Hi, I need a small two-wheeled robot for indoor fire-finding contests. It drives itself through a few rooms, finds a burning candle and shows the judges that it has found it. Putting the flame out isn't its job. It has to fit a 300 mm cube however its sensor is pointing, and turn on the spot in a 400 mm corridor. I'd like at least 0.7 m/s, no bumping into walls beside or ahead of it, and no getting stuck on 3 mm floor edges. The candle may stand anywhere in front, so it should search 160 degrees across, from 45 degrees up to 60 degrees down. Leave it able to carry a flame sensor 20 g heavier than the first one.

People will grab it one-handed between runs, so keep it under 2.2 kg and let it survive a 55 N jerk upwards. One press on top must cut all drive power, whatever the software is doing. I want 20 minutes of driving on a charge, and a battery that comes out for charging without tools. Spectators like to see the works, and so do we when something fails, so let us look in from above.

We'll build two a year. It's a hobby machine, so keep it cheap, but not so cheap that it fails on contest day. We're a one-bench robot workshop: our filament printer takes pieces up to about 200 mm, and there's no money for moulds or dies. Anything we can't make ourselves has to be orderable in ones and twos.

**Design reasoning**

**What the contest asks of the machine**

Three cases set the sizes. The first is driving between walls at 0.7 m/s or more. The second is crossing a 3 mm edge. The third is the 55 N jerk, about three times the weight of a 1.75 kg robot (1.75 × 9.81 = 17 N). At two a year every piece must come from a printer, a sheet, a bar or a catalogue.

**Three points on the floor**

Wheels on the deck's centre line would give the smallest turning circle, but they need a castor at each end. Four rigid supports rock, and on a 3 mm edge the castors can lift a drive wheel. I put the wheels 45 mm ahead of the centre and one ball castor 96 mm behind it, so all three always stand.

The price is the tail. The castor's cup sweeps 141 + 22.5 = 163.5 mm round the axle's middle, a circle of 327 mm, which the corridor allows. The mass centre comes out about 48 mm behind the axle and 85 mm high, an estimate from the parts. The tail then lifts at 48/85 = 0.56 g of braking, so the speed loops ramp at no more than 3 m/s².

**Wheel drives under the deck**

An 82 mm wheel at 200 rpm gives π × 0.082 × 200/60 = 0.86 m/s. Ramping 1.75 kg at 3 m/s² takes 5.3 N, or 0.11 N m a wheel. The 37 mm gear motor is rated at 0.3 N m.

Each motor with its encoder is 66.5 mm long, so two fit in line with 37 mm between them. The shaft sits 7 mm off the gearbox's centre and I turn it uppermost. The other way up, the gearbox would stand 14 mm higher and run into the deck. Apart from the wheel, the lowest point of each drive is its bracket, 14.5 mm above the floor. The motor's own output bush carries the wheel through a turned aluminium hub. A bare printed rim has a friction of about 0.4 on a slippery floor, just too little for a 3 mm edge. Each rim is therefore 78 mm across and wears a 2 mm rubber strip, closed to a ring and glued on.

**One frame, two decks**

The lower deck is 230 mm across, with notches for the wheels. It could be a sheet with bolted posts, a board holder and a battery tray. I make all of that one PA12 powder print instead. It is too large for our printer, and the powder supports overhangs, so posts, ribs, frame and box cost no extra assembly.

The control board is 176 by 71.7 mm. Lying flat it would cover the place of the motor driver. Upright across the frame it takes little length, and its plugs face forward and up. The motor driver sits ahead of it in a red PA12 housing. A solid lid would hide its board, so the top is a 2 mm clear acrylic pane, with the plugs standing through it.

The upper deck is 5 mm clear acrylic, laser-cut, so the control board and the wiring stay in view. Its screw holes are narrower than the sheet is thick, so they are drilled.

**Seeing walls**

One ranger on the moving head would be cheaper than several fixed ones. But a 176 degree sweep at 350 degrees a second takes 0.5 s, in which the robot covers 0.43 m. Six fixed ultrasonic rangers look 45, 72 and 90 degrees to each side without waiting for a sweep. The head takes the front middle of the upper deck, so none of the six looks dead ahead, and a wall met square on could go unseen. A seventh ranger therefore faces forward on the lower deck's front edge, 69 mm above the floor.

**Pointing at the flame**

Turning the whole robot would search sideways but not up and down. Two hobby servos carry the infrared sensor: pan ±88 degrees, tilt 55 up to 90 down. The tip of the handle limits the upward tilt.

The extra 20 g sits 43 mm from the tilt axis and needs 0.02 × 9.81 × 0.043 = 0.008 N m; the servo is rated at 0.2. The harder case is a jammed tab: 0.6 N m at 56 mm is 11 N. An arm on the servo horn alone would put that load 20 mm beyond the horn's face. I use a yoke, with its second leg on a brass bush in a side cheek.

**The jerk on the handle**

The handle is a 5 mm PETG plate, printed flat and solid so that the layers run along the bending. It stands on two rear posts and one clear front post, 135.5 mm apart lengthwise. With 55 N at the deck's centre, the front post takes 55 × 93/135.5 = 38 N.

The handle is weakest at the head of its cut-out arrow, where 13 mm of width is left. The moment there is 38 × 34.5 = 1,300 N mm on 54 mm³, or 24 MPa, about half of what solid PETG stands. The arrow's sharp corners raise that locally, by an amount not yet worked out. The upper deck sees about 5 MPa if only a 50 mm strip of it works.

**Power and the stop**

A three-cell 2.2 Ah pack sits in the box behind the control board. Both motors at their rated 1.5 A, with both servos stalled, draw about 5 A, which gives 2.2/5 = 0.44 h. Two stalled wheel motors draw 10 A, hence the 10 A fuse; a 2 A resettable fuse guards each motor.

The stop button on the handle breaks a 5 V line that holds on the motor supply and the servo converter. The controller can read that line but can't drive it. Three white lamps beside the button signal the find.

**Keeping the power leads apart**

Battery, balance, motor-feed and motor leads each have their own plug family, so none fits another's socket. The two motor plugs are alike, and so are the two servo plugs and all the four-way PH plugs, so those leads need labels at both ends, which aren't in the model yet. For the handle lead a label is too little: swapped with a ranger's, it could leave the drives live after the stop is pressed. It has the robot's only GH plug and socket, whose 1.25 mm pitch mates with no others here. The upper rangers' ribbons drop through 12 mm holes and run under the upper deck; the front ranger's runs above the lower deck, to the right of the motor driver. Motor and encoder leads rise through two slots in the lower deck. The head's leads hang in a loop behind the cradle and are clipped under the deck.

**Building and opening it**

Castor, boards, drives and front ranger go on the lower frame first. The head and the other six rangers are built on the upper deck at the bench. That deck then drops over the rear posts, is screwed down, and gets its plugs from the front. Handle and lamp strip follow. To charge, open the strap, pull two plugs, lift the pack 10 mm and slide it out to the right.

**Check against the brief**

- Cube of 300 mm: met. It is 231 wide and 248.5 high, and at most 264 long, with the head tilted right down.
- Corridor of 400 mm: met, with 36 mm each side if the axle is centred.
- Mass under 2.2 kg: met on the estimate of 1.75 kg, and solid prints could bring it to about 1.9; to be weighed.
- 0.7 m/s: met by calculation down to half charge, with 0.86 at 12 V and about 0.79 at 11.1 V, both unloaded. Dragging the latter down to 0.7 would take 0.13 N m a wheel, or 6 N in all, a third of the robot's weight. Near the end of a charge it is to be tested.
- Walls: beside the robot, to be tested. Ahead, met by calculation for a wall met square on: with the front ranger read every 0.12 s and braking at 3 m/s², the robot, at 0.90 m/s on a full pack, needs 0.90 × 0.12 + 0.90²/(2 × 3) = 0.24 m, and the ranger reaches 4 m. A wall about 22 degrees off square lies halfway between the front ranger and the next, and is to be tested.
- Edges of 3 mm: met by calculation, and to be tested at a crawl. A wheel needs friction of 0.405 to climb; a bare rim at 0.4 would need a run-up. The castor then asks 4.4 N, nearly all of the 4.5 N that bare rims could give. With the rubber taken at 0.6, the tyres give 0.6 × 11.3 = 6.8 N.
- Search field: met, 176 degrees across, 55 up and 90 down.
- Finding the candle: the lamps show a find, but the sensor's range on a flame isn't known and must be measured before release.
- Sensor 20 g heavier: met.
- 55 N jerk: not shown yet. The arrow's corners must be rounded and the peak stress there worked out; the whole path is to be tested.
- Stop: met by the circuit, which cuts both drive supplies; the handle lead fits no socket but its own. There is no brake, so the roll-out is to be tested.
- 20 minutes: met by calculation, 26 minutes at that heavy draw, or 21 if a fifth of the charge stays in the pack.
- Battery without tools: met.
- View from above: met for the wiring, for the driver board under its clear pane and, at a slant, for the upright control board.
- Cost: not costed. The powder-printed frame is the piece to watch, and needs a quote before we order.
- Making: met for the printer, whose longest piece is the 150.5 mm rear post, and nothing needs a mould or die. Whether every bought part is sold in ones and twos has still to be checked with suppliers.

Two more weak spots remain. Starting at the full 3 m/s² takes a friction of 0.64: at 0.6 the tyres slip from about 2.9 m/s², and on a floor of 0.4 from about 2. The starting ramp must therefore be set below 2 m/s². The castor's ball runs faster than its usual duty and needs a look between contests; its maker must first confirm 0.9 m/s, or another castor be chosen.

design.py (build123d, millimetres) builds the pieces and their assembly, and ends with product, the parts list, where each made piece names the folder of its shop programs. Its other words: bodies: what moves as one, the first standing still; joins: how the copies of a body hold; joints: a tree, each at 0 in the pose drawn; rolls: how it runs on the floor; cables: drawn only; order: each copy with the way it comes from, and how far; show: about six seconds of the product at work; along: threaded on before the wire is fixed; yearly: how many are made in a year; spec: the ratings, loads, sizes and flows of such a product; drives: what moves each axis; tools: tool points with their payload. Part 1 of 3:

FILE: design.py
"""Two-wheeled fire-finding robot. x is forward, y to its left, z up; the floor is z = 0 under the middle of the decks."""
import math

from build123d import *


# ---- Fits and fastenings
PLAY = 0.2  # a side, in printed and laser-cut pockets
LEAD_IN, SPIGOT_LEAD = 0.4, 0.3
SQUEEZE = 0.04  # interference of plugs and of the lens barrel
M2_CLEAR, M3_CLEAR, M4_CLEAR, M8_CLEAR = 2.4, 3.4, 4.5, 8.5
M3_SINK = 6.72  # head of ISO 10642 M3
M3_WASHER, M4_WASHER, M8_WASHER = 0.5, 0.8, 1.6  # ISO 7089
M2_INSERT, M3_INSERT, M4_INSERT = 3, 4, 5  # holes for heat-set inserts
INSERT_DEPTH = 7.5
PILOT_17, PILOT_22, PILOT_29 = 1.35, 1.75, 2.3  # for tapping screws 1.7, 2.2 and 2.9
TAPPER_CLEAR = 3.2  # for tapping screws 2.9
BOARD_T = 1.6

# ---- Chassis
DECK_D = 230
DECK_T, DECK_Z = 4, 59  # lower deck: thickness, top above the floor
NOTCH_X, NOTCH_Y, CORNER_R = -13, 88, 1.5
POST_X, POST_Y = 81, 47
POST_D, POST_TOP_D, POST_FOOT_H = 12, 9, 26
FIN_R, FIN_H = 10.5, 20
RIB_T, RIB_H, RIB_GUSSET = 3, 3, 6
FRAME_X, FRAME_T, FRAME_W = -27, 8, 180  # front face, thickness and width of the board frame
FRAME_END_H, FRAME_TOP_W, FRAME_BAR, FRAME_STILE = 65, 108, 7, 12
FRAME_SCREWS = [(FRAME_X - FRAME_T / 2, side * 48) for side in (-1, 1)]  # low heads on washers spare the acrylic
BOX_X0, BOX_X1, BOX_W, BOX_H, BOX_WALL = -86.5, -42, 120, 46, 3
SHELF_H, POCKET_L, POCKET_W = 35, 110, 37  # takes 3S packs of 2.2 Ah up to 108 x 35 x 27
BOX_DOOR_W, STRAP_SLOT = 40, 3  # the strap is threaded and closed through the box's open back
SIGNAL_SLOT, POWER_SLOT = (-10, 17, 6, 34), (-2, 0, 7, 27)  # x, y, width, length of the cable slots

# ---- Wheel drives, in the gearbox's frame: z along the shaft from its face, y up
AXLE_X, AXLE_Z, GEARBOX_Y = 45, 41, 85
GEARBOX_D, GEARBOX_L, CAN_D, CAN_L, ENCODER_L = 36.8, 24, 34.5, 30, 12.5
SHAFT_OFF, SHAFT_D, SHAFT_FLAT, SHAFT_L, FLAT_L = 7, 6, 5.4, 22, 12
BOSS_D, BOSS_H, FACE_PCD, FACE_THREAD = 12, 6.5, 31, 3.8
FACE_HOLES = [(FACE_PCD / 2 * math.cos(math.radians(a)), FACE_PCD / 2 * math.sin(math.radians(a)) - SHAFT_OFF) for a in (0, 180, 240, 300, 60, 120)]
BRACKET_HOLES = FACE_HOLES[:4]
BRACKET_T, BRACKET_R, BRACKET_W, BRACKET_L = 2, 2, 39, 31
BRACKET_SLOT_W, BRACKET_SLOT_L = BOSS_D + 2 * PLAY, 4
BRACKET_TOP = DECK_Z - DECK_T - AXLE_Z
BRACKET_BOLTS = [(x, back) for x in (-15, 15) for back in (8, 25.5)]
HUB_Z, HUB_D, HUB_L, SPIGOT_D, SPIGOT_L = 9.5, 24, 6.5, 8, 4.5
SET_SCREW_L, SET_SCREW_ANGLES = 8, (90, 0)
WHEEL_D, WHEEL_W, WHEEL_PCD, WHEEL_RECESS_D = 2 * AXLE_Z, 8, 16, 10
TYRE_T = 2  # WHEEL_D is measured over the tyre
WHEEL_HOLES = [(WHEEL_PCD / 2 * math.cos(math.radians(a)), WHEEL_PCD / 2 * math.sin(math.radians(a))) for a in range(45, 360, 90)]
SLOTS, SLOT_ANGLE, SLOT_IN, SLOT_OUT, SLOT_SPREAD, SLOT_R = 6, 103, 15.7, 30.3, 4.8, 3.3

# ---- Castor
CASTOR_X = -96
BALL_D, CUP_D, CASTOR_H, CASTOR_LIP, STEM_D, STEM_L = 30, 45, 37, 26.8, 8, 25  # ball castor 30 with an M8 stem
CASTOR_BOSS_D, CASTOR_WELL_D, CASTOR_FLOOR = 36, 20, 8  # the well takes a 13 mm socket spanner

# ---- Motor driver, from the middle of its housing
DRIVER_X = 26.5
CASE_L, CASE_W, CASE_H, CASE_SEAM, CASE_WALL = 49, 45, 23.5, 8.5, 2
PANE_T, PANE_W = 2, 52.6  # the clear top; it covers the lid's bosses
CASE_BOSS_D = 6
CASE_BOSSES = [(x, y) for x in (-21, 21) for y in (-23, 23)]
CASE_BOSS_Z = 3
EAR_T, EAR_W, EAR_OUT = 3, 10, 8.5
CASE_EARS = [(x, side * y) for x, y in ((-28.5, 17.5), (29.5, 15)) for side in (-1, 1)]
REAR_WINDOW_X, FRONT_WINDOW_X, WINDOW_L = -12.8, 16.8, 27
CASE_WINDOWS = [(REAR_WINDOW_X, 7.4), (FRONT_WINDOW_X, 16)]  # x and width; the front one runs out through the pane's edge, which leaves no thin strip
VENTS, VENT_PITCH, VENT_W, VENT_H = 3, 5, 2, 4.5
DRIVER_L, DRIVER_W, DRIVER_CORNER, DRIVER_Z = 44, 40, 3, 11.4  # so high that every plug's grip stands above the lid
DRIVER_BOSS_D, DRIVER_PILOT_DEPTH = 5, 6.5
DRIVER_HOLES = [(x, y) for x in (-15, 17.5) for y in (-17.2, 17.2)]
DRIVER_SOCKETS = {"right": (REAR_WINDOW_X, -7.5), "left": (REAR_WINDOW_X, 7.5)}
DRIVER_FEED, DRIVER_LINK = (FRONT_WINDOW_X, -7.5), (FRONT_WINDOW_X, 6)
MOTOR_PINS, MOTOR_PIN_D = [(-2.5, 0), (2.5, 0)], 1.8  # legs of an XT30 socket
FEED_PINS, FEED_PIN_D, FEED_PEGS, FEED_PEG_D = [(-1.98, 0.35), (1.98, 0.35)], 1.7, [(-3.48, 3.75)], 1.45  # legs and peg of a shrouded VH socket

# ---- Control board; places on it are y and z of the robot
CONTROL_W, CONTROL_TOP, CONTROL_X = 176, 134, -24.6
CONTROL_GAP = 0.3  # over the ribs, which carry the board until its screws are in
CONTROL_H = CONTROL_TOP - DECK_Z - RIB_H - CONTROL_GAP
CONTROL_Z = CONTROL_TOP - CONTROL_H / 2
CONTROL_HOLES = [(-82, 118), (-82, 74), (-9, 93), (70, 75), (56, 110)]
TOP_SOCKETS = [(-36 + 13.5 * k, 123) for k in range(7)]
STOP_SOCKET = (58.5, 123)  # for the handle lead alone
SERVO_SOCKETS = {"pan": (-25, 96), "tilt": (4, 94.5)}
BATTERY_SOCKET, FUSE, FEED_SOCKET, CELL_SOCKET, MAIN_SWITCH, CONVERTER = (-82.5, 95), (-75.5, 94.5), (-65.5, 95), (-72, 106.5), (-82, 108), (-45, 100)
LOW_SOCKETS = {"right": (6, 69), "imu": (17, 69), "left": (28, 69), "ahead": (-31, 69)}
LINK_SOCKET = (41.5, 69)
CONVERTER_H, CONTROL_HOLE_D = 1.6, M3_CLEAR
POWER_PINS, POWER_PIN_D = [(0, 2.75), (0, -2.75)], 1.8  # legs of a Mini-Fit socket
FUSE_PINS, FUSE_PIN_D = [(0, -4), (0, 4)], 2
SERVO_PEGS, SERVO_PEG_D = [(-6, 1.96), (6, 1.96)], 1.27  # pegs of a Micro-Fit socket 43650-0315
CELL_PEGS, CELL_PEG_D = [(-4.5, 2.44), (4.5, 2.44)], 1.02  # pegs of a Micro-Fit socket 43045-0412

# ---- Battery and inertial module
BATTERY_X, BATTERY_L, BATTERY_W, BATTERY_H = -64, 105, 34, 25
STRAP_W, STRAP_T, PAD_T = 16, 1.2, 2
IMU_X, IMU_L, IMU_W, IMU_STAND = 13, 16, 21, 3
IMU_HOLES = [(-5, -7.5), (-5, 7.5)]

# ---- Upper deck and rangers
UPPER_T, UPPER_Z = 5, 141
DECK_GAP = UPPER_Z - UPPER_T - DECK_Z
RANGER_W, RANGER_H, CAN_PITCH, SONAR_D, SONAR_L = 45, 20, 26, 16, 12  # HC-SR04
RANGER_HOLE_Y, RANGER_HOLE_Z = 20.3, 2.4
HEADER_X, HEADER_Z, PIN_PITCH, PIN_W, PIN_L = -4.6, 18, 2.54, 0.7, 8  # its four pins
RANGERS_RIGHT = [(-19.5, -103.5, -90), (30, -97, -72), (74, -70, -45)]  # x, y, heading
RANGERS = RANGERS_RIGHT + [(x, -y, -a) for x, y, a in reversed(RANGERS_RIGHT)]
FRONT_RANGER = (102, 0, 0)  # the seventh, on the lower deck
HOLDER_H, HOLDER_DEPTH, HOLDER_END = 5.5, 7.5, 5
HOLDER_SCREWS = [(-5.4, -12), (-5.4, 12)]
RIBBON_BACK, CABLE_HOLE_D, HEAD_HOLE_D, HANDLE_HOLE_D = -18, 12, 13, 6  # each passes its finished lead: a PH plug, a Micro-Fit plug, four ferrules
HEAD_CLIP, HANDLE_CLIP, CLIP_REACH, CLIP_T, CLIP_RING = (53, -8), (-84, 60), 7, 1.6, 5
HEAD_HOLE, HANDLE_HOLE = (64, HEAD_CLIP[1] - CLIP_REACH), (HANDLE_CLIP[0] + CLIP_REACH, 44)

# ---- Handle
HANDLE_T, HANDLE_Z = 5, 213
HANDLE_SUNK = 0.6  # screw heads lie this far below the strip board
BAR_X0, BAR_X1, BAR_W, NECK_W, NECK_R = -101, -79, 120, 23, 43
TIP_X0, TIP_X1, TIP_W, TIP_R = 28, 48.5, 38, 7
ARROW_X0, ARROW_X1, ARROW_X2, ARROW_W, ARROW_HEAD_W = -29, 8, 19, 4, 10
REAR_POST_X, REAR_POST_Y, REAR_POST_L, REAR_POST_W = -93, 42.5, 12, 9
REAR_FOOT_W, REAR_FOOT_H, REAR_SINK, FLANGE_SCREW_Y, FLANGE_W, FLANGE_H = 11, 13, 1.5, 10, 28, 9
REAR_STEP, REAR_STEP_Z = 0.6, 166
CLEAR_POST_X, CLEAR_POST_W, CLEAR_POST_THREAD, CLEAR_POST_DRILL = 42.5, 10, 9, 11.5
CLEAR_POST_H = HANDLE_Z - HANDLE_T - UPPER_Z
STRIP_X, STRIP_W, STRIP_L, STRIP_CHIP = -92.5, 16, 112, -33
STRIP_LEDS, STRIP_BUTTON, STRIP_TERMINAL, TERMINAL_PITCH = (-24, 0, 24), -47.5, 44.5, 3.81
STRIP_SCREWS = [(-4.5, y + 4.5) for y in STRIP_LEDS[::2]]  # behind the outer lamps; the strip unscrews from above to free the handle's screws

# ---- Head; cradle and yoke are built round the point where the pan and tilt axes cross
PAN_X, PAN_Y, TILT_Z = 88, -10, 192.5
PAN_RANGE, TILT_RANGE = [-88, 88], [-55, 90]
SERVO_W, SERVO_EAR_T, SERVO_EAR_W, SERVO_HOLE_Y = 20, 2.5, 18, 5
SPLINE_D, SPLINE_TEETH, SPLINE_H = 5.9, 25, 4.2  # 25-tooth servo spline
PAN_L, PAN_AXIS, PAN_EARS, PAN_PITCH, PAN_DOWN, PAN_UP, PAN_COLLAR = 40.4, 10.1, 54.5, 49.5, 26.7, 7, 10.8  # standard servo
PAN_HOLES = [(PAN_AXIS - PAN_L / 2 + end * PAN_PITCH / 2, side * SERVO_HOLE_Y) for end in (-1, 1) for side in (-1, 1)]
PAN_LEAD_Z, PAN_LEAD_L, PAN_CORE = -22, 17, 1.25
LEAD_NOTCH = 5  # lets the lead pass as the servo goes into its window
TILT_L, TILT_AXIS, TILT_EARS, TILT_PITCH, TILT_DOWN, TILT_UP, TILT_COLLAR = 38, 9.5, 50, 45, 14.5, 9.5, 10.5
TILT_TOP_HOLE, TILT_LOW_HOLE = (TILT_AXIS - TILT_L / 2 + end * TILT_PITCH / 2 for end in (1, -1))
TILT_EAR_Y = -10
PAN_HORN_D, PAN_HORN_T, PAN_HORN_PILOT, PAN_HORN_SCREW_R = 18, 2, 8, 7
PAN_HORN_TOP = PAN_COLLAR + SPLINE_H
TILT_HORN_D, TILT_HORN_T, TILT_HORN_TOP, TILT_HORN_PCD = 25, 2.5, 15.3, 16
TILT_HORN_PILOT, TILT_HORN_PILOT_H, HORN_GRIP = 8, 1, 3.2  # HORN_GRIP: its length on the spline
TILT_HORN_HOLES = [(TILT_HORN_PCD / 2 * math.cos(math.radians(a)), TILT_HORN_PCD / 2 * math.sin(math.radians(a))) for a in range(45, 360, 90)]
HORN_INSERT_DEPTH, HORN_ROOM, HORN_ACCESS_D = 3.2, 0.3, 4.2
FLOOR_Z0, FLOOR_Z1 = UPPER_Z + PAN_HORN_TOP - TILT_Z, TILT_AXIS - TILT_L - PLAY
CRADLE_BACK, CRADLE_IN, CRADLE_WALL_Y, CRADLE_LUG_Y, SWING_R = -15, SERVO_W / 2 + PLAY, 1.5, -2, 17
CLAMP_T = 2.5
PLATE_T, PLATE_FOOT, PLATE_TOP, PLATE_Y0, PLATE_LUG_T = 3.5, 5.7, -13, -12, 5
YOKE_W, YOKE_IN, YOKE_T, YOKE_TAIL, YOKE_FILLET = 18, 17.5, 3, 9, 4.5
HORN_LEG_T, HORN_SEAT = 4.2, 1.2
YOKE_Y1 = TILT_EAR_Y + TILT_DOWN + HORN_GRIP + HORN_ROOM + YOKE_T
YOKE_Y0 = TILT_EAR_Y - TILT_HORN_TOP - HORN_LEG_T
CHEEK_Y, CHEEK_T, CHEEK_CORNER = YOKE_Y1 + 0.6, 3, 1
CHEEK_LEDGE = 2
TAB_Y, TAB_W, TAB_T, TAB_TOP, TAB_SLOT = -5, 14, 3, 56, 3
SENSOR_W, SENSOR_T, SENSOR_Z0, SENSOR_Z1, SENSOR_HOLES = 16, 2.4, 22, 53, (25.5, 50)
BARREL_Z, BARREL_D, BARREL_L, SENSOR_PLUG_Z = 41.5, 9, 8.5, 26
THERMOPILE_D, THERMOPILE_H = 4.7, 3  # TO-46 can inside the barrel
BUSH_D, BUSH_L, BUSH_BORE, BUSH_FLANGE_D, BUSH_FLANGE_T, CHEEK_BORE = 4.95, 4.2, 3.2, 8, 1.8, 5

X, Y, Z = Vector(1, 0, 0), Vector(0, 1, 0), Vector(0, 0, 1)
UP = (Align.CENTER, Align.CENTER, Align.MIN)
CUT = Mode.SUBTRACT


def block(xs, ys, zs, mode=Mode.ADD):
    """A box between two values on each axis."""
    with Locations((min(xs), min(ys), min(zs))):
        Box(*(abs(b - a) for a, b in (xs, ys, zs)), align=Align.MIN, mode=mode)


def about(size, middle=0):
    return middle - size / 2, middle + size / 2


def rod(start, way, d, length, mode=Mode.ADD):
    with Locations(Plane(start, z_dir=way)):
        Cylinder(d / 2, length, align=UP, mode=mode)


def bore(start, way, d, depth, mouth=0):
    """A hole; mouth is the width of its 45 degree lead-in or countersink."""
    rod(start, way, d, depth, CUT)
    if mouth:
        with Locations(Plane(start, z_dir=way)):
            Cone(d / 2 + mouth, d / 2, mouth, align=UP, mode=CUT)


def outline(plane, *points):
    with BuildSketch(plane) as sketch:
        with BuildLine():
            Polyline(*points, close=True)
        make_face()
    return sketch.sketch


def turned(x, y, angle, u, v):
    """The point u, v of a frame that stands at x, y and is turned by angle."""
    c, s = math.cos(math.radians(angle)), math.sin(math.radians(angle))
    return x + u * c - v * s, y + u * s + v * c


REAR_POSTS = [(REAR_POST_X, side * REAR_POST_Y) for side in (-1, 1)]
FRONT_POSTS = [(POST_X, side * POST_Y) for side in (-1, 1)]
FLANGE_SCREWS = [(x, y + side * FLANGE_SCREW_Y) for x, y in REAR_POSTS for side in (-1, 1)]
DECK_BOLTS = [(AXLE_X + x, side * (GEARBOX_Y - back)) for side in (-1, 1) for x, back in BRACKET_BOLTS]
EAR_BOLTS = [(DRIVER_X + x, y) for x, y in CASE_EARS]
PAN_BOLTS = [turned(PAN_X, PAN_Y, -90, *hole) for hole in PAN_HOLES]
RANGER_BOLTS = [turned(*ranger, *hole) for ranger in RANGERS for hole in HOLDER_SCREWS]
FRONT_BOLTS = [turned(*FRONT_RANGER, *hole) for hole in HOLDER_SCREWS]
CABLE_HOLES = [turned(*ranger, RIBBON_BACK, 0) for ranger in RANGERS]
LEAD_HOLES = [(CABLE_HOLE_D, CABLE_HOLES), (HEAD_HOLE_D, [HEAD_HOLE]), (HANDLE_HOLE_D, [HANDLE_HOLE])]
UPPER_M3_HOLES = FLANGE_SCREWS + FRAME_SCREWS + PAN_BOLTS + [HEAD_CLIP, HANDLE_CLIP, (CLEAR_POST_X, 0)]
POST_WINDOWS = [(x, y, REAR_POST_L + 2 * PLAY, REAR_POST_W + 2 * PLAY) for x, y in REAR_POSTS]
PAN_WINDOW = (PAN_X, PAN_Y - PAN_AXIS + PAN_L / 2, SERVO_W + 0.5, PAN_L + 0.5)


# ================================================================ Made pieces
def make_chassis():
    """Lower deck with its ribs, front posts, board frame and battery box. The deck's top is z = 0."""
    with BuildPart() as chassis:
        with BuildSketch() as plan:
            Circle(DECK_D / 2)
            with Locations(*[(NOTCH_X + DECK_D / 2, side * (NOTCH_Y + DECK_D / 2)) for side in (-1, 1)]):
                Rectangle(DECK_D, DECK_D, mode=CUT)
            fillet([plan.vertices().sort_by_distance((NOTCH_X, side * NOTCH_Y, 0))[0] for side in (-1, 1)], CORNER_R)
            for x, y, width, length in (SIGNAL_SLOT, POWER_SLOT):
                with Locations((x, y)):
                    RectangleRounded(width, length, 2, mode=CUT)
        extrude(amount=-DECK_T)

        # tapered posts on finned feet, tied together and to the frame by ribs
        fins = [(-FIN_R, 0), (FIN_R, 0), (FIN_R, FIN_H), (POST_D / 2 - 0.5, POST_FOOT_H), (0.5 - POST_D / 2, POST_FOOT_H), (-FIN_R, FIN_H)]
        for x, y in FRONT_POSTS:
            rod((x, y, 0), Z, POST_D, POST_FOOT_H)
            with Locations((x, y, POST_FOOT_H)):
                Cone(POST_D / 2, POST_TOP_D / 2, DECK_GAP - POST_FOOT_H, align=UP)
            for along in (X, Y):
                extrude(outline(Plane((x, y, 0), x_dir=along, z_dir=along.cross(Z)), *fins), RIB_T / 2, both=True)
            block((FRAME_X, x), about(RIB_T, y), (0, RIB_H))
            reach = RIB_GUSSET + RIB_T / 2
            extrude(outline(Plane.XY, (FRAME_X, y - reach), (FRAME_X + reach, y), (FRAME_X, y + reach)), RIB_H, dir=Z)
            bore((x, y, DECK_GAP), -Z, M4_INSERT, 10)
        block(about(RIB_T, POST_X), (-POST_Y, POST_Y), (0, RIB_H))

        # board frame; its windows clear the legs on the board's back
        frame = (FRAME_X - FRAME_T, FRAME_X)
        block(frame, about(FRAME_W), (0, FRAME_END_H))
        fillet(chassis.edges(Select.LAST).filter_by(Axis.X).group_by(Axis.Z)[-1], CORNER_R)
        block(frame, about(FRAME_TOP_W), (0, DECK_GAP))
        block(frame, about(FRAME_W - 2 * FRAME_STILE), (FRAME_BAR - 2, FRAME_END_H - 3), CUT)
        for y, z in CONTROL_HOLES:
            if abs(y) < FRAME_W / 2 - FRAME_STILE:
                block(frame, about(FRAME_T, y), (0, FRAME_END_H))  # mullion
        for y, z in CONTROL_HOLES:
            rod((FRAME_X - FRAME_T, y, z - DECK_Z), X, FRAME_T - 0.4, CONTROL_X - frame[0])
            bore((CONTROL_X, y, z - DECK_Z), -X, M3_INSERT, CONTROL_X - frame[0])
        for x, y in FRAME_SCREWS:
            bore((x, y, DECK_GAP), -Z, M3_INSERT, INSERT_DEPTH)

        # battery box: a pocket on a shelf; below it, it is open to the front and by a door to the back
        with BuildSketch():
            with Locations(((BOX_X0 + BOX_X1) / 2, 0)):
                RectangleRounded(BOX_X1 - BOX_X0, BOX_W, CORNER_R)
        extrude(amount=BOX_H)
        block(about(POCKET_W, BATTERY_X), about(POCKET_L), (SHELF_H, BOX_H), CUT)
        block((BOX_X0 + BOX_WALL, BOX_X1), about(BOX_W - 2 * BOX_WALL), (0, SHELF_H - BOX_WALL), CUT)
        rear, front = about(BATTERY_W - 2 * PLAY, BATTERY_X)
        block((BOX_X0, rear), about(BOX_DOOR_W), (0, BOX_H), CUT)
        block((front, front + STRAP_SLOT), about(STRAP_W + 2), (SHELF_H - BOX_WALL, BOX_H), CUT)

        # seats of the rear posts, castor and inertial module
        for x, y in REAR_POSTS:
            block(about(REAR_POST_L + 2 * PLAY, x), about(REAR_FOOT_W + 2 * PLAY, y), (-REAR_SINK, 0), CUT)
        rod((CASTOR_X, 0, 0), -Z, CASTOR_BOSS_D, DECK_Z - CASTOR_H)
        bore((CASTOR_X, 0, 0), -Z, CASTOR_WELL_D, DECK_Z - CASTOR_H - CASTOR_FLOOR, LEAD_IN)
        bore((CASTOR_X, 0, CASTOR_H - DECK_Z), Z, M8_CLEAR, CASTOR_FLOOR, LEAD_IN)
        for x, y in IMU_HOLES:
            rod((IMU_X + x, y, -DECK_T), -Z, 5.5, IMU_STAND)
            bore((IMU_X + x, y, 0), -Z, PILOT_22, DECK_T + IMU_STAND)
        for x, y in DECK_BOLTS + EAR_BOLTS + REAR_POSTS:
            bore((x, y, -DECK_T), Z, M3_CLEAR, DECK_T)
        for x, y in FRONT_BOLTS:
            bore((x, y, -DECK_T), Z, M2_CLEAR, DECK_T)
    return chassis.part


def make_motor_bracket():
    inner = BRACKET_TOP - BRACKET_T
    with BuildPart() as bracket:
        with BuildSketch(Plane.YZ) as section:
            with BuildLine():
                Polyline((-SHAFT_OFF, 0), (inner, 0), (inner, -BRACKET_L), (BRACKET_TOP, -BRACKET_L), (BRACKET_TOP, BRACKET_T), (-SHAFT_OFF, BRACKET_T), close=True)
            make_face()
            fillet(section.vertices().sort_by_distance((inner, 0, 0))[0], BRACKET_R)
            fillet(section.vertices().sort_by_distance((BRACKET_TOP, BRACKET_T, 0))[0], BRACKET_R + BRACKET_T)
        extrude(amount=BRACKET_W / 2, both=True)
        with BuildSketch():
            with Locations((0, -SHAFT_OFF)):
                Circle(BRACKET_W / 2)
                Rectangle(BRACKET_W, BRACKET_W, align=(Align.CENTER, Align.MAX), mode=Mode.INTERSECT)
        extrude(amount=BRACKET_T)
        # the seat of the gearbox's boss runs on through the bend, which would touch the gearbox
        bore((0, 0, 0), Z, BRACKET_SLOT_W, BRACKET_T)
        block(about(BRACKET_SLOT_W), (0, BRACKET_TOP), (-BRACKET_SLOT_L, BRACKET_T), CUT)
        for x, y in BRACKET_HOLES:
            bore((x, y, 0), Z, M3_CLEAR, BRACKET_T)
        for x, back in BRACKET_BOLTS:
            bore((x, inner, -back), Y, M3_CLEAR, BRACKET_T)
    return bracket.part


def make_hub():
    r, spigot, top = HUB_D / 2, (SPIGOT_D - PLAY) / 2, HUB_L + SPIGOT_L
    with BuildPart() as hub:
        revolve(outline(Plane.XZ, (0, 0), (r - LEAD_IN, 0), (r, LEAD_IN), (r, HUB_L - LEAD_IN), (r - LEAD_IN, HUB_L), (spigot, HUB_L), (spigot, top - SPIGOT_LEAD), (spigot - SPIGOT_LEAD, top), (0, top)), Axis.Z)
        bore((0, 0, 0), Z, SHAFT_D, top, LEAD_IN)  # 6 H7 for the gear motor's shaft
        for x, y in WHEEL_HOLES:
            bore((x, y, 0), Z, M3_CLEAR, HUB_L)
        for angle in SET_SCREW_ANGLES:
            bore((0, 0, HUB_L / 2), X.rotate(Axis.Z, angle), 3, r)
    return hub.part


def make_wheel():
    with BuildPart() as wheel:
        Cylinder(WHEEL_D / 2 - TYRE_T, WHEEL_W, align=UP)
        chamfer(wheel.edges().filter_by(GeomType.CIRCLE), LEAD_IN)
        with BuildSketch() as slot:
            Polygon((SLOT_IN, 0), (SLOT_OUT, -SLOT_SPREAD), (SLOT_OUT, SLOT_SPREAD), align=None)
            offset(amount=SLOT_R)
        with BuildSketch() as slots:
            with PolarLocations(0, SLOTS, SLOT_ANGLE):
                add(slot.sketch)
        extrude(slots.sketch, WHEEL_W, mode=CUT)
        chamfer([edge for wire in wheel.faces().sort_by(Axis.Z)[-1].inner_wires() for edge in wire.edges()], LEAD_IN)
        bore((0, 0, 0), Z, SPIGOT_D, WHEEL_W, LEAD_IN)
        bore((0, 0, SPIGOT_L), Z, WHEEL_RECESS_D, WHEEL_W)
        for x, y in WHEEL_HOLES:
            bore((x, y, 0), Z, 3.2, WHEEL_W)
            bore((x, y, 0), Z, M3_INSERT, 4.2)
    return wheel.part


def case_room():
    """Plan of the room inside the driver's housing."""
    with BuildSketch() as room:
        Rectangle(CASE_L - 2 * CASE_WALL, CASE_W - 2 * CASE_WALL)
        chamfer(room.vertices(), DRIVER_CORNER)
        with Locations(*CASE_BOSSES):
            Circle(CASE_BOSS_D / 2 - 0.4, mode=CUT)
    return room.sketch


def make_driver_base():
    with BuildPart() as base:
        with BuildSketch():
            RectangleRounded(CASE_L, CASE_W, 1)
        extrude(amount=CASE_SEAM)
        for x, y in CASE_BOSSES:
            rod((x, y, CASE_BOSS_Z), Z, CASE_BOSS_D, CASE_SEAM - CASE_BOSS_Z)
        extrude(Pos(0, 0, CASE_WALL) * case_room(), CASE_SEAM, mode=CUT)
        for x, y in CASE_EARS:
            wall, out = math.copysign(CASE_L / 2 - 1, x), math.copysign(CASE_L / 2 + EAR_OUT, x)
            back = math.copysign(2, x)
            y0, y1 = about(EAR_W, y)
            extrude(outline(Plane.XY, (wall, y0), (out - back, y0), (out, y0 + 2), (out, y1 - 2), (out - back, y1), (wall, y1)), EAR_T, dir=Z)
            if x > 0:  # the front ears have two gussets each
                for edge in (y0 + 1.4, y1):
                    extrude(outline(Plane.XZ.offset(-edge), (wall, EAR_T), (out - 1.5 * back, EAR_T), (wall, CASE_SEAM)), 1.4, dir=-Y)
            bore((x, y, 0), Z, M3_CLEAR, EAR_T)
        for x, y in DRIVER_HOLES:
            rod((x, y, 0), Z, DRIVER_BOSS_D, DRIVER_Z)
            bore((x, y, DRIVER_Z), -Z, PILOT_22, DRIVER_PILOT_DEPTH)
        for x, y in CASE_BOSSES:
            bore((x, y, 0), Z, 4.6, CASE_BOSS_Z)
            bore((x, y, 0), Z, M2_CLEAR, CASE_SEAM)
    return base.part


def make_driver_lid():
    """The walls above the base; the clear pane closes them."""
    top = CASE_H - PANE_T
    with BuildPart() as lid:
        with BuildSketch(Plane.XY.offset(CASE_SEAM)):
            RectangleRounded(CASE_L, CASE_W, 1)
        extrude(amount=top - CASE_SEAM)
        for x, y in CASE_BOSSES:
            rod((x, y, CASE_SEAM), Z, CASE_BOSS_D + 0.6, top - CASE_SEAM)
        extrude(case_room(), CASE_H, mode=CUT)
        for side in (-1, 1):  # vents under the pane
            with Locations((0, side * CASE_W / 2, top)):
                with GridLocations(VENT_PITCH, 1, VENTS, 1):
                    Box(VENT_W, 10, 2 * VENT_H, mode=CUT)
        for x, y in CASE_BOSSES:  # the lid's screws come from below, the pane's from above
            bore((x, y, CASE_SEAM), Z, PILOT_22, top - CASE_SEAM)
    return lid.part


def make_driver_pane():
    with BuildPart() as pane:
        with BuildSketch():
            RectangleRounded(CASE_L, PANE_W, 3)
            for x, width in CASE_WINDOWS:
                with Locations((x, 0)):
                    Rectangle(width, WINDOW_L, mode=CUT)
            with Locations(*CASE_BOSSES):
                Circle(M2_CLEAR / 2, mode=CUT)
        extrude(amount=PANE_T)
    return pane.part


def make_driver_board():
    with BuildPart() as board:
        with BuildSketch() as plan:
            Rectangle(DRIVER_L, DRIVER_W)
            chamfer(plan.vertices(), DRIVER_CORNER)
            with Locations(*DRIVER_HOLES):
                Circle(M2_CLEAR / 2, mode=CUT)
            for places, pattern, d in ((DRIVER_SOCKETS.values(), MOTOR_PINS, MOTOR_PIN_D), ([DRIVER_FEED], FEED_PINS, FEED_PIN_D), ([DRIVER_FEED], FEED_PEGS, FEED_PEG_D)):
                with Locations(*[turned(*place, 90, *pin) for place in places for pin in pattern]):
                    Circle(d / 2, mode=CUT)
        extrude(amount=BOARD_T)
    return board.part


def make_control_board():
    with BuildPart() as board:
        with BuildSketch():
            Rectangle(CONTROL_W, CONTROL_H)
            for places, pattern, d in ((CONTROL_HOLES, [(0, 0)], CONTROL_HOLE_D), ([BATTERY_SOCKET], POWER_PINS, POWER_PIN_D), ([FUSE], FUSE_PINS, FUSE_PIN_D),
                                       ([FEED_SOCKET], FEED_PINS, FEED_PIN_D), ([FEED_SOCKET], FEED_PEGS, FEED_PEG_D),
                                       (SERVO_SOCKETS.values(), SERVO_PEGS, SERVO_PEG_D), ([CELL_SOCKET], CELL_PEGS, CELL_PEG_D)):
                with Locations(*[(y, z - CONTROL_Z) for y, z in places]), Locations(*pattern):
                    Circle(d / 2, mode=CUT)
        extrude(amount=BOARD_T)
    return board.part


def make_strip_board():
    with BuildPart() as board:
        Box(STRIP_W, STRIP_L, BOARD_T, align=UP)
        for x, y in STRIP_SCREWS:
            bore((x, y, 0), Z, M2_CLEAR, BOARD_T)
    return board.part


def make_upper_deck():
    with BuildPart() as deck:
        with BuildSketch():
            Circle(DECK_D / 2)
            for x, y, length, width in POST_WINDOWS + [PAN_WINDOW]:
                with Locations((x, y)):
                    Rectangle(length, width, mode=CUT)
            with Locations((PAN_X, PAN_WINDOW[1] - PAN_WINDOW[3] / 2)):
                Circle(LEAD_NOTCH / 2, mode=CUT)
            for d, places in (*LEAD_HOLES, (M4_CLEAR, FRONT_POSTS), (M3_CLEAR, UPPER_M3_HOLES), (M2_CLEAR, RANGER_BOLTS)):
                with Locations(*places):
                    Circle(d / 2, mode=CUT)
        extrude(amount=UPPER_T)
    return deck.part


def holder_foot():
    face, end = -BOARD_T, RANGER_W / 2
    wide = HOLDER_SCREWS[1][1] + 3.5
    extrude(outline(Plane.XY, (face, -end), (face, end), (face - HOLDER_END, end), (face - HOLDER_END, wide + 1.5), (face - HOLDER_DEPTH, wide - 1),
                    (face - HOLDER_DEPTH, 1 - wide), (face - HOLDER_END, -wide - 1.5), (face - HOLDER_END, -end)), HOLDER_H, dir=Z)


def holder_holes():
    for x, y in HOLDER_SCREWS:
        bore((x, y, 0), Z, PILOT_22, HOLDER_H)
    for side in (-1, 1):
        bore((-BOARD_T, side * RANGER_HOLE_Y, RANGER_HOLE_Z), -X, PILOT_17, 12)


def make_ranger_holder():
    with BuildPart() as holder:
        holder_foot()
        holder_holes()
    return holder.part


def make_right_holder():
    """The outermost rangers brush the walls first, so a cheek backs their leading end."""
    with BuildPart() as holder:
        holder_foot()
        block((-11.5, -7.5), (6, 19), (0, RANGER_H))
        block((-7.5, -BOARD_T), (16, 19), (0, RANGER_H))
        holder_holes()
    return holder.part


def make_left_holder():
    with BuildPart() as holder:
        add(make_right_holder())
        mirror(about=Plane.XZ, mode=Mode.REPLACE)
    return holder.part


def make_rear_post():
    """Stands in the lower deck, carries the upper deck on its flange and runs on through it to the handle."""
    flange, top = DECK_GAP + REAR_SINK, HANDLE_Z - HANDLE_T - DECK_Z + REAR_SINK
    w, f, foot = REAR_POST_W / 2, FLANGE_W / 2, REAR_FOOT_W / 2
    half = [(foot - LEAD_IN, 0), (foot, LEAD_IN), (foot, REAR_FOOT_H), (w, REAR_FOOT_H + 1), (w, flange - FLANGE_H - (f - w) / 2), (f, flange - FLANGE_H),
            (f, flange), (w, flange), (w, top - LEAD_IN), (w - LEAD_IN, top)]
    with BuildPart() as post:
        extrude(outline(Plane.YZ, *half, *[(-y, z) for y, z in reversed(half)]), REAR_POST_L / 2, both=True)
        block((-REAR_POST_L / 2, REAR_STEP - REAR_POST_L / 2), about(REAR_POST_W), (REAR_STEP_Z - DECK_Z + REAR_SINK, top), CUT)
        bore((0, 0, 0), Z, M3_INSERT, INSERT_DEPTH)
        bore((0, 0, top), -Z, M3_INSERT, INSERT_DEPTH)
        for side in (-1, 1):
            bore((0, side * FLANGE_SCREW_Y, flange), -Z, M3_INSERT, INSERT_DEPTH)
    return post.part


def make_clear_post():
    with BuildPart() as post:
        Box(CLEAR_POST_W, CLEAR_POST_W, CLEAR_POST_H, align=UP)
        for z, way in ((0, Z), (CLEAR_POST_H, -Z)):
            bore((0, 0, z), way, 3, CLEAR_POST_THREAD)
            bore((0, 0, z), way, 2.5, CLEAR_POST_DRILL - 0.75)
    return post.part


def make_handle():
    half = [(BAR_X0, BAR_W / 2), (BAR_X1, BAR_W / 2), (BAR_X1, NECK_W / 2), (TIP_X0, NECK_W / 2), (TIP_X0, TIP_W / 2), (TIP_X1, TIP_W / 2)]
    arrow = [(ARROW_X0, ARROW_W / 2), (ARROW_X1, ARROW_W / 2), (ARROW_X1, ARROW_HEAD_W / 2)]
    with BuildPart() as handle:
        with BuildSketch() as plan:
            Polygon(*[(x, -y) for x, y in half], *reversed(half), align=None)
            for x, radius in ((BAR_X1, NECK_R), (TIP_X0, TIP_R)):
                fillet([plan.vertices().sort_by_distance((x, side * NECK_W / 2, 0))[0] for side in (-1, 1)], radius)
            Polygon(*[(x, -y) for x, y in arrow], (ARROW_X2, 0), *reversed(arrow), align=None, mode=CUT)
        extrude(amount=HANDLE_T)
        bore((CLEAR_POST_X, 0, 0), Z, M3_CLEAR, HANDLE_T)
        for x, y in REAR_POSTS:
            bore((x, y, HANDLE_T), -Z, M3_SINK, HANDLE_SUNK)
            bore((x, y, HANDLE_T - HANDLE_SUNK), -Z, M3_CLEAR, HANDLE_T, (M3_SINK - M3_CLEAR) / 2)
        for y in STRIP_LEDS:
            bore((STRIP_X, y, HANDLE_T), -Z, 6, 2)  # room for the LEDs' leads
        for x, y in STRIP_SCREWS:
            bore((STRIP_X + x, y, HANDLE_T), -Z, M2_INSERT, HANDLE_T - 1)
    return handle.part


def make_cradle():
    """Sits on the pan horn and holds the tilt servo by its ears; all above the floor stays inside the yoke's swing."""
    with BuildPart() as cradle:
        block((CRADLE_BACK, CRADLE_IN), (TILT_EAR_Y, CHEEK_Y), (FLOOR_Z0, FLOOR_Z1))
        for far, front in ((CRADLE_WALL_Y, -CRADLE_IN), (CRADLE_LUG_Y, SERVO_EAR_W / 2)):
            extrude(cradle_back(TILT_EAR_Y, front), far - TILT_EAR_Y, dir=Y)
        # the pivot cheek stands on a ledge and against a shoulder, which put its bore on the servo's axis
        outer, under = CHEEK_Y + CHEEK_T, FLOOR_Z0 - CHEEK_LEDGE
        extrude(outline(Plane.YZ.offset(CRADLE_BACK), (CHEEK_Y - CHEEK_LEDGE, FLOOR_Z0), (CHEEK_Y, under), (outer, under), (outer, FLOOR_Z0)), CRADLE_IN - CRADLE_BACK, dir=X)
        block((CRADLE_BACK, -SERVO_W / 2), (CHEEK_Y, outer), (FLOOR_Z0, FLOOR_Z1))
        bore((0, 0, FLOOR_Z0), Z, PAN_HORN_PILOT + 2 * PLAY, 2, LEAD_IN)
        bore((0, 0, FLOOR_Z0), Z, 6.1, FLOOR_Z1 - FLOOR_Z0)  # passes the horn screw's head
        for side in (-1, 1):
            bore((0, side * PAN_HORN_SCREW_R, FLOOR_Z0), Z, PILOT_22, 6)
            bore((side * SERVO_HOLE_Y, TILT_EAR_Y, TILT_TOP_HOLE), Y, PILOT_29, CRADLE_LUG_Y - TILT_EAR_Y)
            bore((side * SERVO_HOLE_Y, TILT_EAR_Y, TILT_LOW_HOLE), Y, PILOT_29, CHEEK_Y - TILT_EAR_Y)
    return cradle.part


def cradle_back(y, front):
    """The cradle's rear wall in the plane at y, with a lug over the servo that reaches forward to x = front."""
    with BuildSketch(Plane.XZ.offset(-y)) as back:
        Circle(SWING_R)
        with Locations((CRADLE_BACK, 0)):
            Rectangle(front - CRADLE_BACK, SWING_R, align=Align.MIN, mode=Mode.INTERSECT)
        with Locations((CRADLE_BACK, FLOOR_Z0)):
            Rectangle(-CRADLE_IN - CRADLE_BACK, -FLOOR_Z0, align=Align.MIN)
        with Locations((-CRADLE_IN, TILT_AXIS + PLAY)):
            Rectangle(2 * SWING_R, TILT_L, align=(Align.MIN, Align.MAX), mode=CUT)
    return back.sketch


def make_ear_clamp():
    """A strap over the tilt servo's two rear ear holes, with a heel on the cradle's wall."""
    ear, x = TILT_EAR_Y - SERVO_EAR_T, -SERVO_HOLE_Y
    with BuildPart() as clamp:
        extrude(cradle_back(ear, -1), CLAMP_T, dir=-Y)
        extrude(cradle_back(ear, -CRADLE_IN), SERVO_EAR_T, dir=Y)
        with BuildSketch(Plane.XZ.offset(-ear)):
            with Locations((x, TILT_LOW_HOLE - 0.6)):
                Circle(3.9)
            Polygon((-CRADLE_IN, FLOOR_Z0), (x, FLOOR_Z0), (x, FLOOR_Z1), (-CRADLE_IN, FLOOR_Z1), align=None)
        extrude(amount=CLAMP_T)
        for z in (TILT_TOP_HOLE, TILT_LOW_HOLE):
            bore((x, ear, z), -Y, TAPPER_CLEAR, CLAMP_T)
    return clamp.part


def make_pivot_cheek():
    with BuildPart() as cheek:
        with BuildSketch():
            with Locations((0, (TILT_AXIS + FLOOR_Z0) / 2)):
                RectangleRounded(SERVO_W, TILT_AXIS - FLOOR_Z0, CHEEK_CORNER)
            Circle(CHEEK_BORE / 2, mode=CUT)
            with Locations(*[(side * SERVO_HOLE_Y, TILT_LOW_HOLE) for side in (-1, 1)]):
                Circle(TAPPER_CLEAR / 2, mode=CUT)
        extrude(amount=CHEEK_T)
    return cheek.part


def make_front_plate():
    face, outer = CRADLE_IN, CHEEK_Y + CHEEK_T
    with BuildPart() as plate:
        extrude(outline(Plane.YZ.rotated((0, 0, -90)).offset(-PLATE_Y0), (face, FLOOR_Z0 + 1), (face + PLATE_FOOT, FLOOR_Z0 + 1), (face + PLATE_FOOT, FLOOR_Z1), (face + PLATE_T, FLOOR_Z1 + 2.2),
                        (face + PLATE_T, PLATE_TOP - 0.6), (face + PLATE_T - 0.6, PLATE_TOP), (face, PLATE_TOP)), outer - PLATE_Y0, dir=Y)
        block((0.5, face + PLATE_T - 1), (outer, outer + PLATE_LUG_T), (FLOOR_Z0 + 1, FLOOR_Z1 + 6))
        bore((SERVO_HOLE_Y, outer, TILT_LOW_HOLE), Y, TAPPER_CLEAR, PLATE_LUG_T)
    return plate.part


def make_yoke():
    inner0, inner1, top = YOKE_Y0 + HORN_LEG_T, YOKE_Y1 - YOKE_T, YOKE_IN + YOKE_T
    with BuildPart() as yoke:
        with BuildSketch(Plane.YZ) as section:
            Polygon((YOKE_Y0, -YOKE_TAIL), (inner0, -YOKE_TAIL), (inner0, YOKE_IN), (inner1, YOKE_IN), (inner1, -YOKE_TAIL), (YOKE_Y1, -YOKE_TAIL), (YOKE_Y1, top), (YOKE_Y0, top), align=None)
            fillet(section.vertices().group_by(Axis.Y)[1], YOKE_FILLET)
            fillet(section.vertices().group_by(Axis.Y)[-1], 1.5)
        extrude(amount=YOKE_W / 2, both=True)
        with BuildSketch(Plane.YZ) as tab:
            with Locations((TAB_Y, top)):
                Rectangle(TAB_W, TAB_TOP - top, align=(Align.CENTER, Align.MIN))
            fillet(tab.vertices().group_by(Axis.Y)[-1], 1)
            with Locations((TAB_Y, SENSOR_HOLES[0])):
                Circle(M2_CLEAR / 2, mode=CUT)
            with Locations((TAB_Y, SENSOR_HOLES[1] + TAB_SLOT / 2)):
                SlotCenterToCenter(TAB_SLOT, M2_CLEAR, rotation=90, mode=CUT)
        extrude(amount=TAB_T / 2, both=True)
        bore((0, inner0, 0), -Y, TILT_HORN_PILOT + PLAY, TILT_HORN_PILOT_H, SPIGOT_LEAD)  # the horn's pilot and its four screws' inserts
        for x, z in TILT_HORN_HOLES:
            bore((x, inner0, z), -Y, M2_INSERT, HORN_INSERT_DEPTH)
            bore((x, YOKE_Y1, z), -Y, HORN_ACCESS_D, YOKE_T)  # screw and driver pass through the other leg
        bore((0, YOKE_Y0, 0), Y, M3_CLEAR, HORN_LEG_T)
        bore((0, YOKE_Y0, 0), Y, 6, HORN_SEAT)
        bore((0, YOKE_Y1, 0), -Y, M3_INSERT, YOKE_T)
    return yoke.part


def make_pivot_bush():
    r, flange, top = BUSH_D / 2, BUSH_FLANGE_D / 2, BUSH_FLANGE_T + BUSH_L
    with BuildPart() as bush:
        revolve(outline(Plane.XZ, (BUSH_BORE / 2, 0), (flange, 0), (flange, BUSH_FLANGE_T), (r, BUSH_FLANGE_T), (r, top - SPIGOT_LEAD), (r - SPIGOT_LEAD, top), (BUSH_BORE / 2, top)), Axis.Z)
    return bush.part


# ================================================================ Bought units
def make_gear_motor():
    can_end = GEARBOX_L + CAN_L
    with BuildPart() as motor:
        rod((0, -SHAFT_OFF, 0), -Z, GEARBOX_D, GEARBOX_L)
        chamfer(motor.edges().filter_by(GeomType.CIRCLE), 0.4)
        rod((0, -SHAFT_OFF, -GEARBOX_L), -Z, CAN_D, CAN_L)
        rod((0, -SHAFT_OFF, -can_end), -Z, CAN_D - 3, 1.5)
        rod((0, -SHAFT_OFF, -can_end - 1.5), -Z, CAN_D, ENCODER_L - 1.5)  # encoder cap
        fillet(motor.edges().group_by(Axis.Z)[0], 1)
        bore((0, -SHAFT_OFF - 6, -can_end - ENCODER_L), Z, 3, 2)
        for angle in range(0, 360, 45):  # stakes that hold the can's end plate
            bore((*turned(0, -SHAFT_OFF, angle, CAN_D / 2, 0), 1.5 - can_end), -X.rotate(Axis.Z, angle), 1.5, 0.6)
        rod((0, 0, 0), Z, BOSS_D, BOSS_H)
        chamfer(motor.edges().group_by(Axis.Z)[-1], 0.8)
        bore((0, 0, BOSS_H), -Z, SHAFT_D + 0.04, 2 * BOSS_H)
        for x, y in FACE_HOLES:
            bore((x, y, 0), -Z, 3, FACE_THREAD)
    return motor.part


def make_motor_shaft():
    with BuildPart() as shaft:
        rod((0, 0, 0.1 - BOSS_H), Z, SHAFT_D - 0.02, SHAFT_L + BOSS_H - 0.1)
        chamfer(shaft.edges().group_by(Axis.Z)[-1], 0.5)
        block(about(SHAFT_D), (SHAFT_FLAT - SHAFT_D / 2, SHAFT_D), (SHAFT_L - FLAT_L, SHAFT_L), CUT)
    return shaft.part


def make_tyre():
    return ring(WHEEL_D, WHEEL_D - 2 * TYRE_T, 0, WHEEL_W)


def make_castor_cup():
    """Its seat is z = 0."""
    middle = BALL_D / 2 - CASTOR_H
    mouth = math.sqrt(BALL_D ** 2 / 4 - (middle + CASTOR_LIP) ** 2)
    with BuildPart() as cup:
        rod((0, 0, 0), -Z, CUP_D, -middle)
        fillet(cup.edges().group_by(Axis.Z)[-1], 5.4)
        with Locations((0, 0, -CASTOR_LIP)):
            Cone(mouth + 1, CUP_D / 2, CASTOR_LIP + middle, align=UP)
        with Locations((0, 0, middle)):
            Sphere(BALL_D / 2 + 0.1, mode=CUT)
        rod((0, 0, 0), Z, STEM_D, STEM_L)
        chamfer(cup.edges().group_by(Axis.Z)[-1], 0.8)
    return cup.part


def make_castor_ball():
    with BuildPart() as ball:
        with Locations((0, 0, BALL_D / 2 - CASTOR_H)):
            Sphere(BALL_D / 2)
    return ball.part


def make_ranger():
    with BuildPart() as ranger:
        with BuildSketch(Plane.YZ):
            with Locations((0, RANGER_H / 2)):
                RectangleRounded(RANGER_W, RANGER_H, 1)
                with GridLocations(2 * RANGER_HOLE_Y, RANGER_H - 2 * RANGER_HOLE_Z, 2, 2):
                    Circle(0.95, mode=CUT)
        extrude(amount=-BOARD_T)
        for side in (-1, 1):  # sender and receiver
            rod((0, side * CAN_PITCH / 2, RANGER_H / 2), X, SONAR_D, SONAR_L)
            bore((SONAR_L, side * CAN_PITCH / 2, RANGER_H / 2), -X, SONAR_D - 3, 7, 0.5)
        fillet(ranger.edges().group_by(Axis.X)[-1].sort_by(SortBy.RADIUS)[-2:], 0.5)
        with BuildSketch(Plane.YZ):  # crystal
            with Locations((0, 2.6)):
                RectangleRounded(9, 3, 0.6)
        extrude(amount=2)
        block((HEADER_X - PIN_PITCH / 2, -BOARD_T), about(4 * PIN_PITCH), (HEADER_Z - 2.5, HEADER_Z))
        with Locations((HEADER_X, 0, HEADER_Z)):
            with GridLocations(1, PIN_PITCH, 1, 4):
                Box(PIN_W, PIN_W, PIN_L, align=UP)
    return ranger.part


def servo_ears(middle, length, pitch):
    with BuildSketch() as ears:
        with Locations((middle, 0)):
            RectangleRounded(length, SERVO_EAR_W, 3)
            with GridLocations(pitch, 2 * SERVO_HOLE_Y, 2, 2):
                Circle(M3_CLEAR / 2, mode=CUT)
            with GridLocations(length, 2 * SERVO_HOLE_Y, 2, 2):  # each hole opens to the ear's end
                Rectangle(length - pitch, 1.6, mode=CUT)
    return ears.sketch

def servo_case(length, axis, ears, pitch, down, up, collar, seams):
    """A hobby servo's case: ears on z = 0, the output on the z axis, the long end at -x."""
    middle = axis - length / 2
    with BuildPart() as case:
        block(about(length, middle), about(SERVO_W), (-down, up))
        fillet(case.edges().filter_by(Axis.Z), 1)
        for z in seams:
            with BuildSketch(Plane.XY.offset(z)):
                with Locations((middle, 0)):
                    Rectangle(length + 1, SERVO_W + 1)
                    RectangleRounded(length - 0.6, SERVO_W - 0.6, 0.7, mode=CUT)
            extrude(amount=0.3, mode=CUT)
        extrude(servo_ears(middle, ears, pitch), SERVO_EAR_T)
        for end in (-1, 1):  # webs on the ears
            wall, tip = middle + end * length / 2, middle + end * (ears / 2 - 0.5)
            extrude(outline(Plane.XZ, (wall, SERVO_EAR_T), (tip, SERVO_EAR_T), (wall, SERVO_EAR_T + 2.5)), 0.8, both=True)
        rod((0, 0, up), Z, 13, collar - up)
    return case.part


def make_pan_servo():
    middle = PAN_AXIS - PAN_L / 2
    with BuildPart() as case:
        add(servo_case(PAN_L, PAN_AXIS, PAN_EARS, PAN_PITCH, PAN_DOWN, PAN_UP, PAN_COLLAR, [3 - PAN_DOWN]))
        with BuildSketch(Plane.XY.offset(PAN_UP)):  # gear cover, scalloped round the case's screw bosses
            with Locations((middle + 2, 0)):
                RectangleRounded(PAN_L - 6, SERVO_W - 2, 1)
            with Locations(*[(PAN_AXIS - 2, side * (SERVO_W / 2 - 2)) for side in (-1, 1)]):
                Circle(2.5, mode=CUT)
        extrude(amount=2.3)
        bore((0, 0, PAN_COLLAR), -Z, SPLINE_D + 0.1, 3)
    return case.part


def make_tilt_servo():
    with BuildPart() as case:
        add(servo_case(TILT_L, TILT_AXIS, TILT_EARS, TILT_PITCH, TILT_DOWN, TILT_UP, TILT_COLLAR, [-0.4, 2 - TILT_DOWN]))
        bore((0, 0, TILT_COLLAR), -Z, SPLINE_D + 0.1, 3)
    return case.part


def spline(z):
    step = 180 / SPLINE_TEETH
    return outline(Plane.XY.offset(z), *[turned(0, 0, k * step, SPLINE_D / 2 - 0.35 * (k % 2), 0) for k in range(2 * SPLINE_TEETH)])


def make_servo_output():
    """The collar's top is z = 0."""
    with BuildPart() as output:
        rod((0, 0, -2.9), Z, SPLINE_D, 3.2)
        extrude(spline(0.3), SPLINE_H - 0.3)
        bore((0, 0, SPLINE_H), -Z, 3, 6)
    return output.part


def make_pan_horn():
    with BuildPart() as horn:
        rod((0, 0, 0.5), Z, PAN_HORN_PILOT, SPLINE_H + 1)
        rod((0, 0, SPLINE_H), -Z, PAN_HORN_D, PAN_HORN_T)
        chamfer(horn.edges().group_by(Axis.Z)[-1], LEAD_IN)
        extrude(spline(0), SPLINE_H, mode=CUT)
        bore((0, 0, SPLINE_H), Z, 3.2, 2)
        for side in (-1, 1):
            bore((0, side * PAN_HORN_SCREW_R, SPLINE_H), -Z, M2_CLEAR, PAN_HORN_T)
    return horn.part


def make_tilt_horn():
    top, foot = TILT_HORN_TOP - TILT_COLLAR, SPLINE_H - HORN_GRIP
    with BuildPart() as horn:
        rod((0, 0, foot), Z, TILT_HORN_PILOT, top + TILT_HORN_PILOT_H - foot)
        chamfer(horn.edges().group_by(Axis.Z)[-1], SPIGOT_LEAD)
        rod((0, 0, top), -Z, TILT_HORN_D, TILT_HORN_T)
        for x, y in TILT_HORN_HOLES:
            bore((x, y, top), -Z, M2_CLEAR, TILT_HORN_T)
        extrude(spline(0), SPLINE_H, mode=CUT)
        bore((0, 0, SPLINE_H), Z, 3.2, top)
    return horn.part


def make_servo_grommet():
    with BuildPart() as grommet:
        block((0, 6), about(LEAD_NOTCH), about(3.5))
    return grommet.part


def make_servo_lead():
    with BuildPart() as lead:
        for k in (-1, 0, 1):
            rod((6, k * PAN_CORE, 0), X, PAN_CORE + 0.05, PAN_LEAD_L - 6)
    return lead.part


def make_flame_sensor():
    with BuildPart() as sensor:
        with BuildSketch(Plane.YZ):
            with Locations((0, (SENSOR_Z0 + SENSOR_Z1) / 2)):
                RectangleRounded(SENSOR_W, SENSOR_Z1 - SENSOR_Z0, 0.8)
            with Locations(*[(0, z) for z in SENSOR_HOLES]):
                Circle(1, mode=CUT)
        extrude(amount=SENSOR_T)
        rod((SENSOR_T, 0, BARREL_Z), X, THERMOPILE_D, THERMOPILE_H)
    return sensor.part


def make_sensor_barrel():
    with BuildPart() as barrel:
        rod((0, 0, 0), X, BARREL_D, BARREL_L)
        fillet(barrel.edges().group_by(Axis.X)[-1], 0.5)
        bore((0, 0, 0), X, THERMOPILE_D - SQUEEZE, BARREL_L - 1, LEAD_IN)  # the closed end is the lens: polyethylene passes infrared
    return barrel.part


def make_sensor_plug():
    with BuildPart() as plug:
        block((0, SENSOR_T), (0, 4.5), about(3))
    return plug.part


def make_battery():
    with BuildPart() as battery:
        Box(BATTERY_W, BATTERY_L, BATTERY_H, align=UP)
        fillet(battery.edges(), 2)
    return battery.part


def make_battery_pad():
    with BuildPart() as pad:
        Box(BATTERY_W - 1, BATTERY_L - 1, PAD_T, align=UP)
    return pad.part


def make_battery_strap():
    """Runs round the pack, its pad and the shelf; the pack's underside is z = 0."""
    under = PAD_T + BOX_WALL
    with BuildPart() as strap:
        with BuildSketch(Plane.XZ):
            with Locations((0, (BATTERY_H - under) / 2)):
                RectangleRounded(BATTERY_W + 2 * STRAP_T, BATTERY_H + under + 2 * STRAP_T, STRAP_T + 0.5)
                RectangleRounded(BATTERY_W, BATTERY_H + under, 0.5, mode=CUT)
        extrude(amount=STRAP_W / 2, both=True)
    return strap.part


def make_inertial_module():
    with BuildPart() as module:
        block(about(IMU_L), about(IMU_W), (-BOARD_T, 0))
        block(about(4, 1), about(4), (-BOARD_T - 1, -BOARD_T))
        for x, y in IMU_HOLES:
            bore((x, y, 0), -Z, 3, BOARD_T)
    return module.part


def make_cable_clip():
    with BuildPart() as clip:
        block((-3.5, CLIP_REACH - 1), about(7), (-CLIP_T, 0))
        rod((CLIP_REACH, -3.5, -CLIP_RING / 2), Y, CLIP_RING, 7)
        bore((CLIP_REACH, -3.5, -CLIP_RING / 2), Y, CLIP_RING - CLIP_T, 7)
        bore((0, 0, 0), -Z, M3_CLEAR, CLIP_T)
    return clip.part


def make_stop_button():
    with BuildPart() as button:
        with BuildSketch():
            RegularPolygon(4.9, 6, rotation=15)
        extrude(amount=3.3)
        rod((0, 0, 3.3), Z, 7.6, 1.4)
        fillet(button.edges().group_by(Axis.Z)[-1], 1)
    return button.part


def make_led():
    with BuildPart() as led:
        Cylinder(2.75, 7.8, align=UP)
        fillet(led.edges().group_by(Axis.Z)[-1], 2.7)
        Cylinder(3.2, 1, align=UP)
    return led.part


def make_terminal():
    with BuildPart() as terminal:
        extrude(outline(Plane.XZ, (-4, 0), (4, 0), (4, 6), (2.6, 10), (-2.6, 10), (-4, 6)), 2 * TERMINAL_PITCH + 0.4, both=True)
        for k in range(4):
            y = (k - 1.5) * TERMINAL_PITCH
            block((0, 4), about(2.6, y), (1, 5), CUT)
            bore((0, y, 10), -Z, 2.8, 1.5)
            block(about(2.4), about(0.5, y), (7.8, 8.5), CUT)  # the screw's slot
        block((-3.2, -2.2), about(4 * TERMINAL_PITCH + 1.4), (0, 6))  # ribs that link one block to the next
    return terminal.part


def make_main_switch():
    with BuildPart() as switch:
        Box(9, 6.5, 8, align=UP)
        chamfer(switch.edges().filter_by(Axis.Z).group_by(Axis.X)[0], 1)
        block((-8, -4.5), about(4), (2, 7))
        block((-8, -7), about(2.4), (3, 6), CUT)
    return switch.part


def make_fuse():
    with BuildPart() as fuse:
        Box(7, 12, 7, align=UP)
        block(about(3.8), about(10.9), (7, 10.5))
    return fuse.part


def make_converter():
    with BuildPart() as chip:
        Box(3.9, 4.9, CONVERTER_H, align=UP)
        with GridLocations(1, 1.27, 1, 4):
            Box(6, 0.4, 0.3, align=UP)
    return chip.part


def make_heat_sink():
    with BuildPart() as sink:
        Box(11.5, 11, 4.5, align=UP)
        with Locations((0, 0, 1.2)):
            with GridLocations(1, 1.45, 1, 7):
                Box(11.5, 0.7, 3.3, align=UP, mode=CUT)
    return sink.part


# Sockets stand on z = 0; each plug is built in its socket's frame. Legs that pass through a board, contacts and the latches' hooks are left off
# Size: outer x, y, z; cavity: x, y, depth; ways: count along x, y and pitch; body: the plug's x, y and how far it stands out; latch: its side in y; ears: how far they stand out.
# Battery, balance, feed, motor and handle leads each have a family of their own, so none fits another's socket.
POWER_PLUG = dict(size=(5.6, 9.6, 12.8), cavity=(3.8, 3.6, 9), ways=(1, 2, 4.4), body=(5.4, 9.6, 11), latch=-1)  # Mini-Fit, 2 ways
CELL_PLUG = dict(size=(6.7, 7.4, 9.9), cavity=(2.4, 2.4, 7), ways=(2, 2, 3), body=(6.9, 8.3, 7.7), latch=1, ears=1.5)  # Micro-Fit, 2 x 2 ways
SERVO_PLUG = dict(size=(9.7, 4.4, 9.9), cavity=(2.4, 2.6, 7), ways=(3, 1, 3), body=(9.9, 4.4, 7.7), latch=-1, ears=1.5)  # Micro-Fit, 3 ways
FEED_PLUG = dict(size=(9.8, 9.7, 11), cavity=(7.9, 7.6, 7.8), ways=(1, 1, 1), body=(7.9, 10.5, 5.5))  # VH, 2 ways: B2P-VH-FB-B, and VHR-2N with its latch
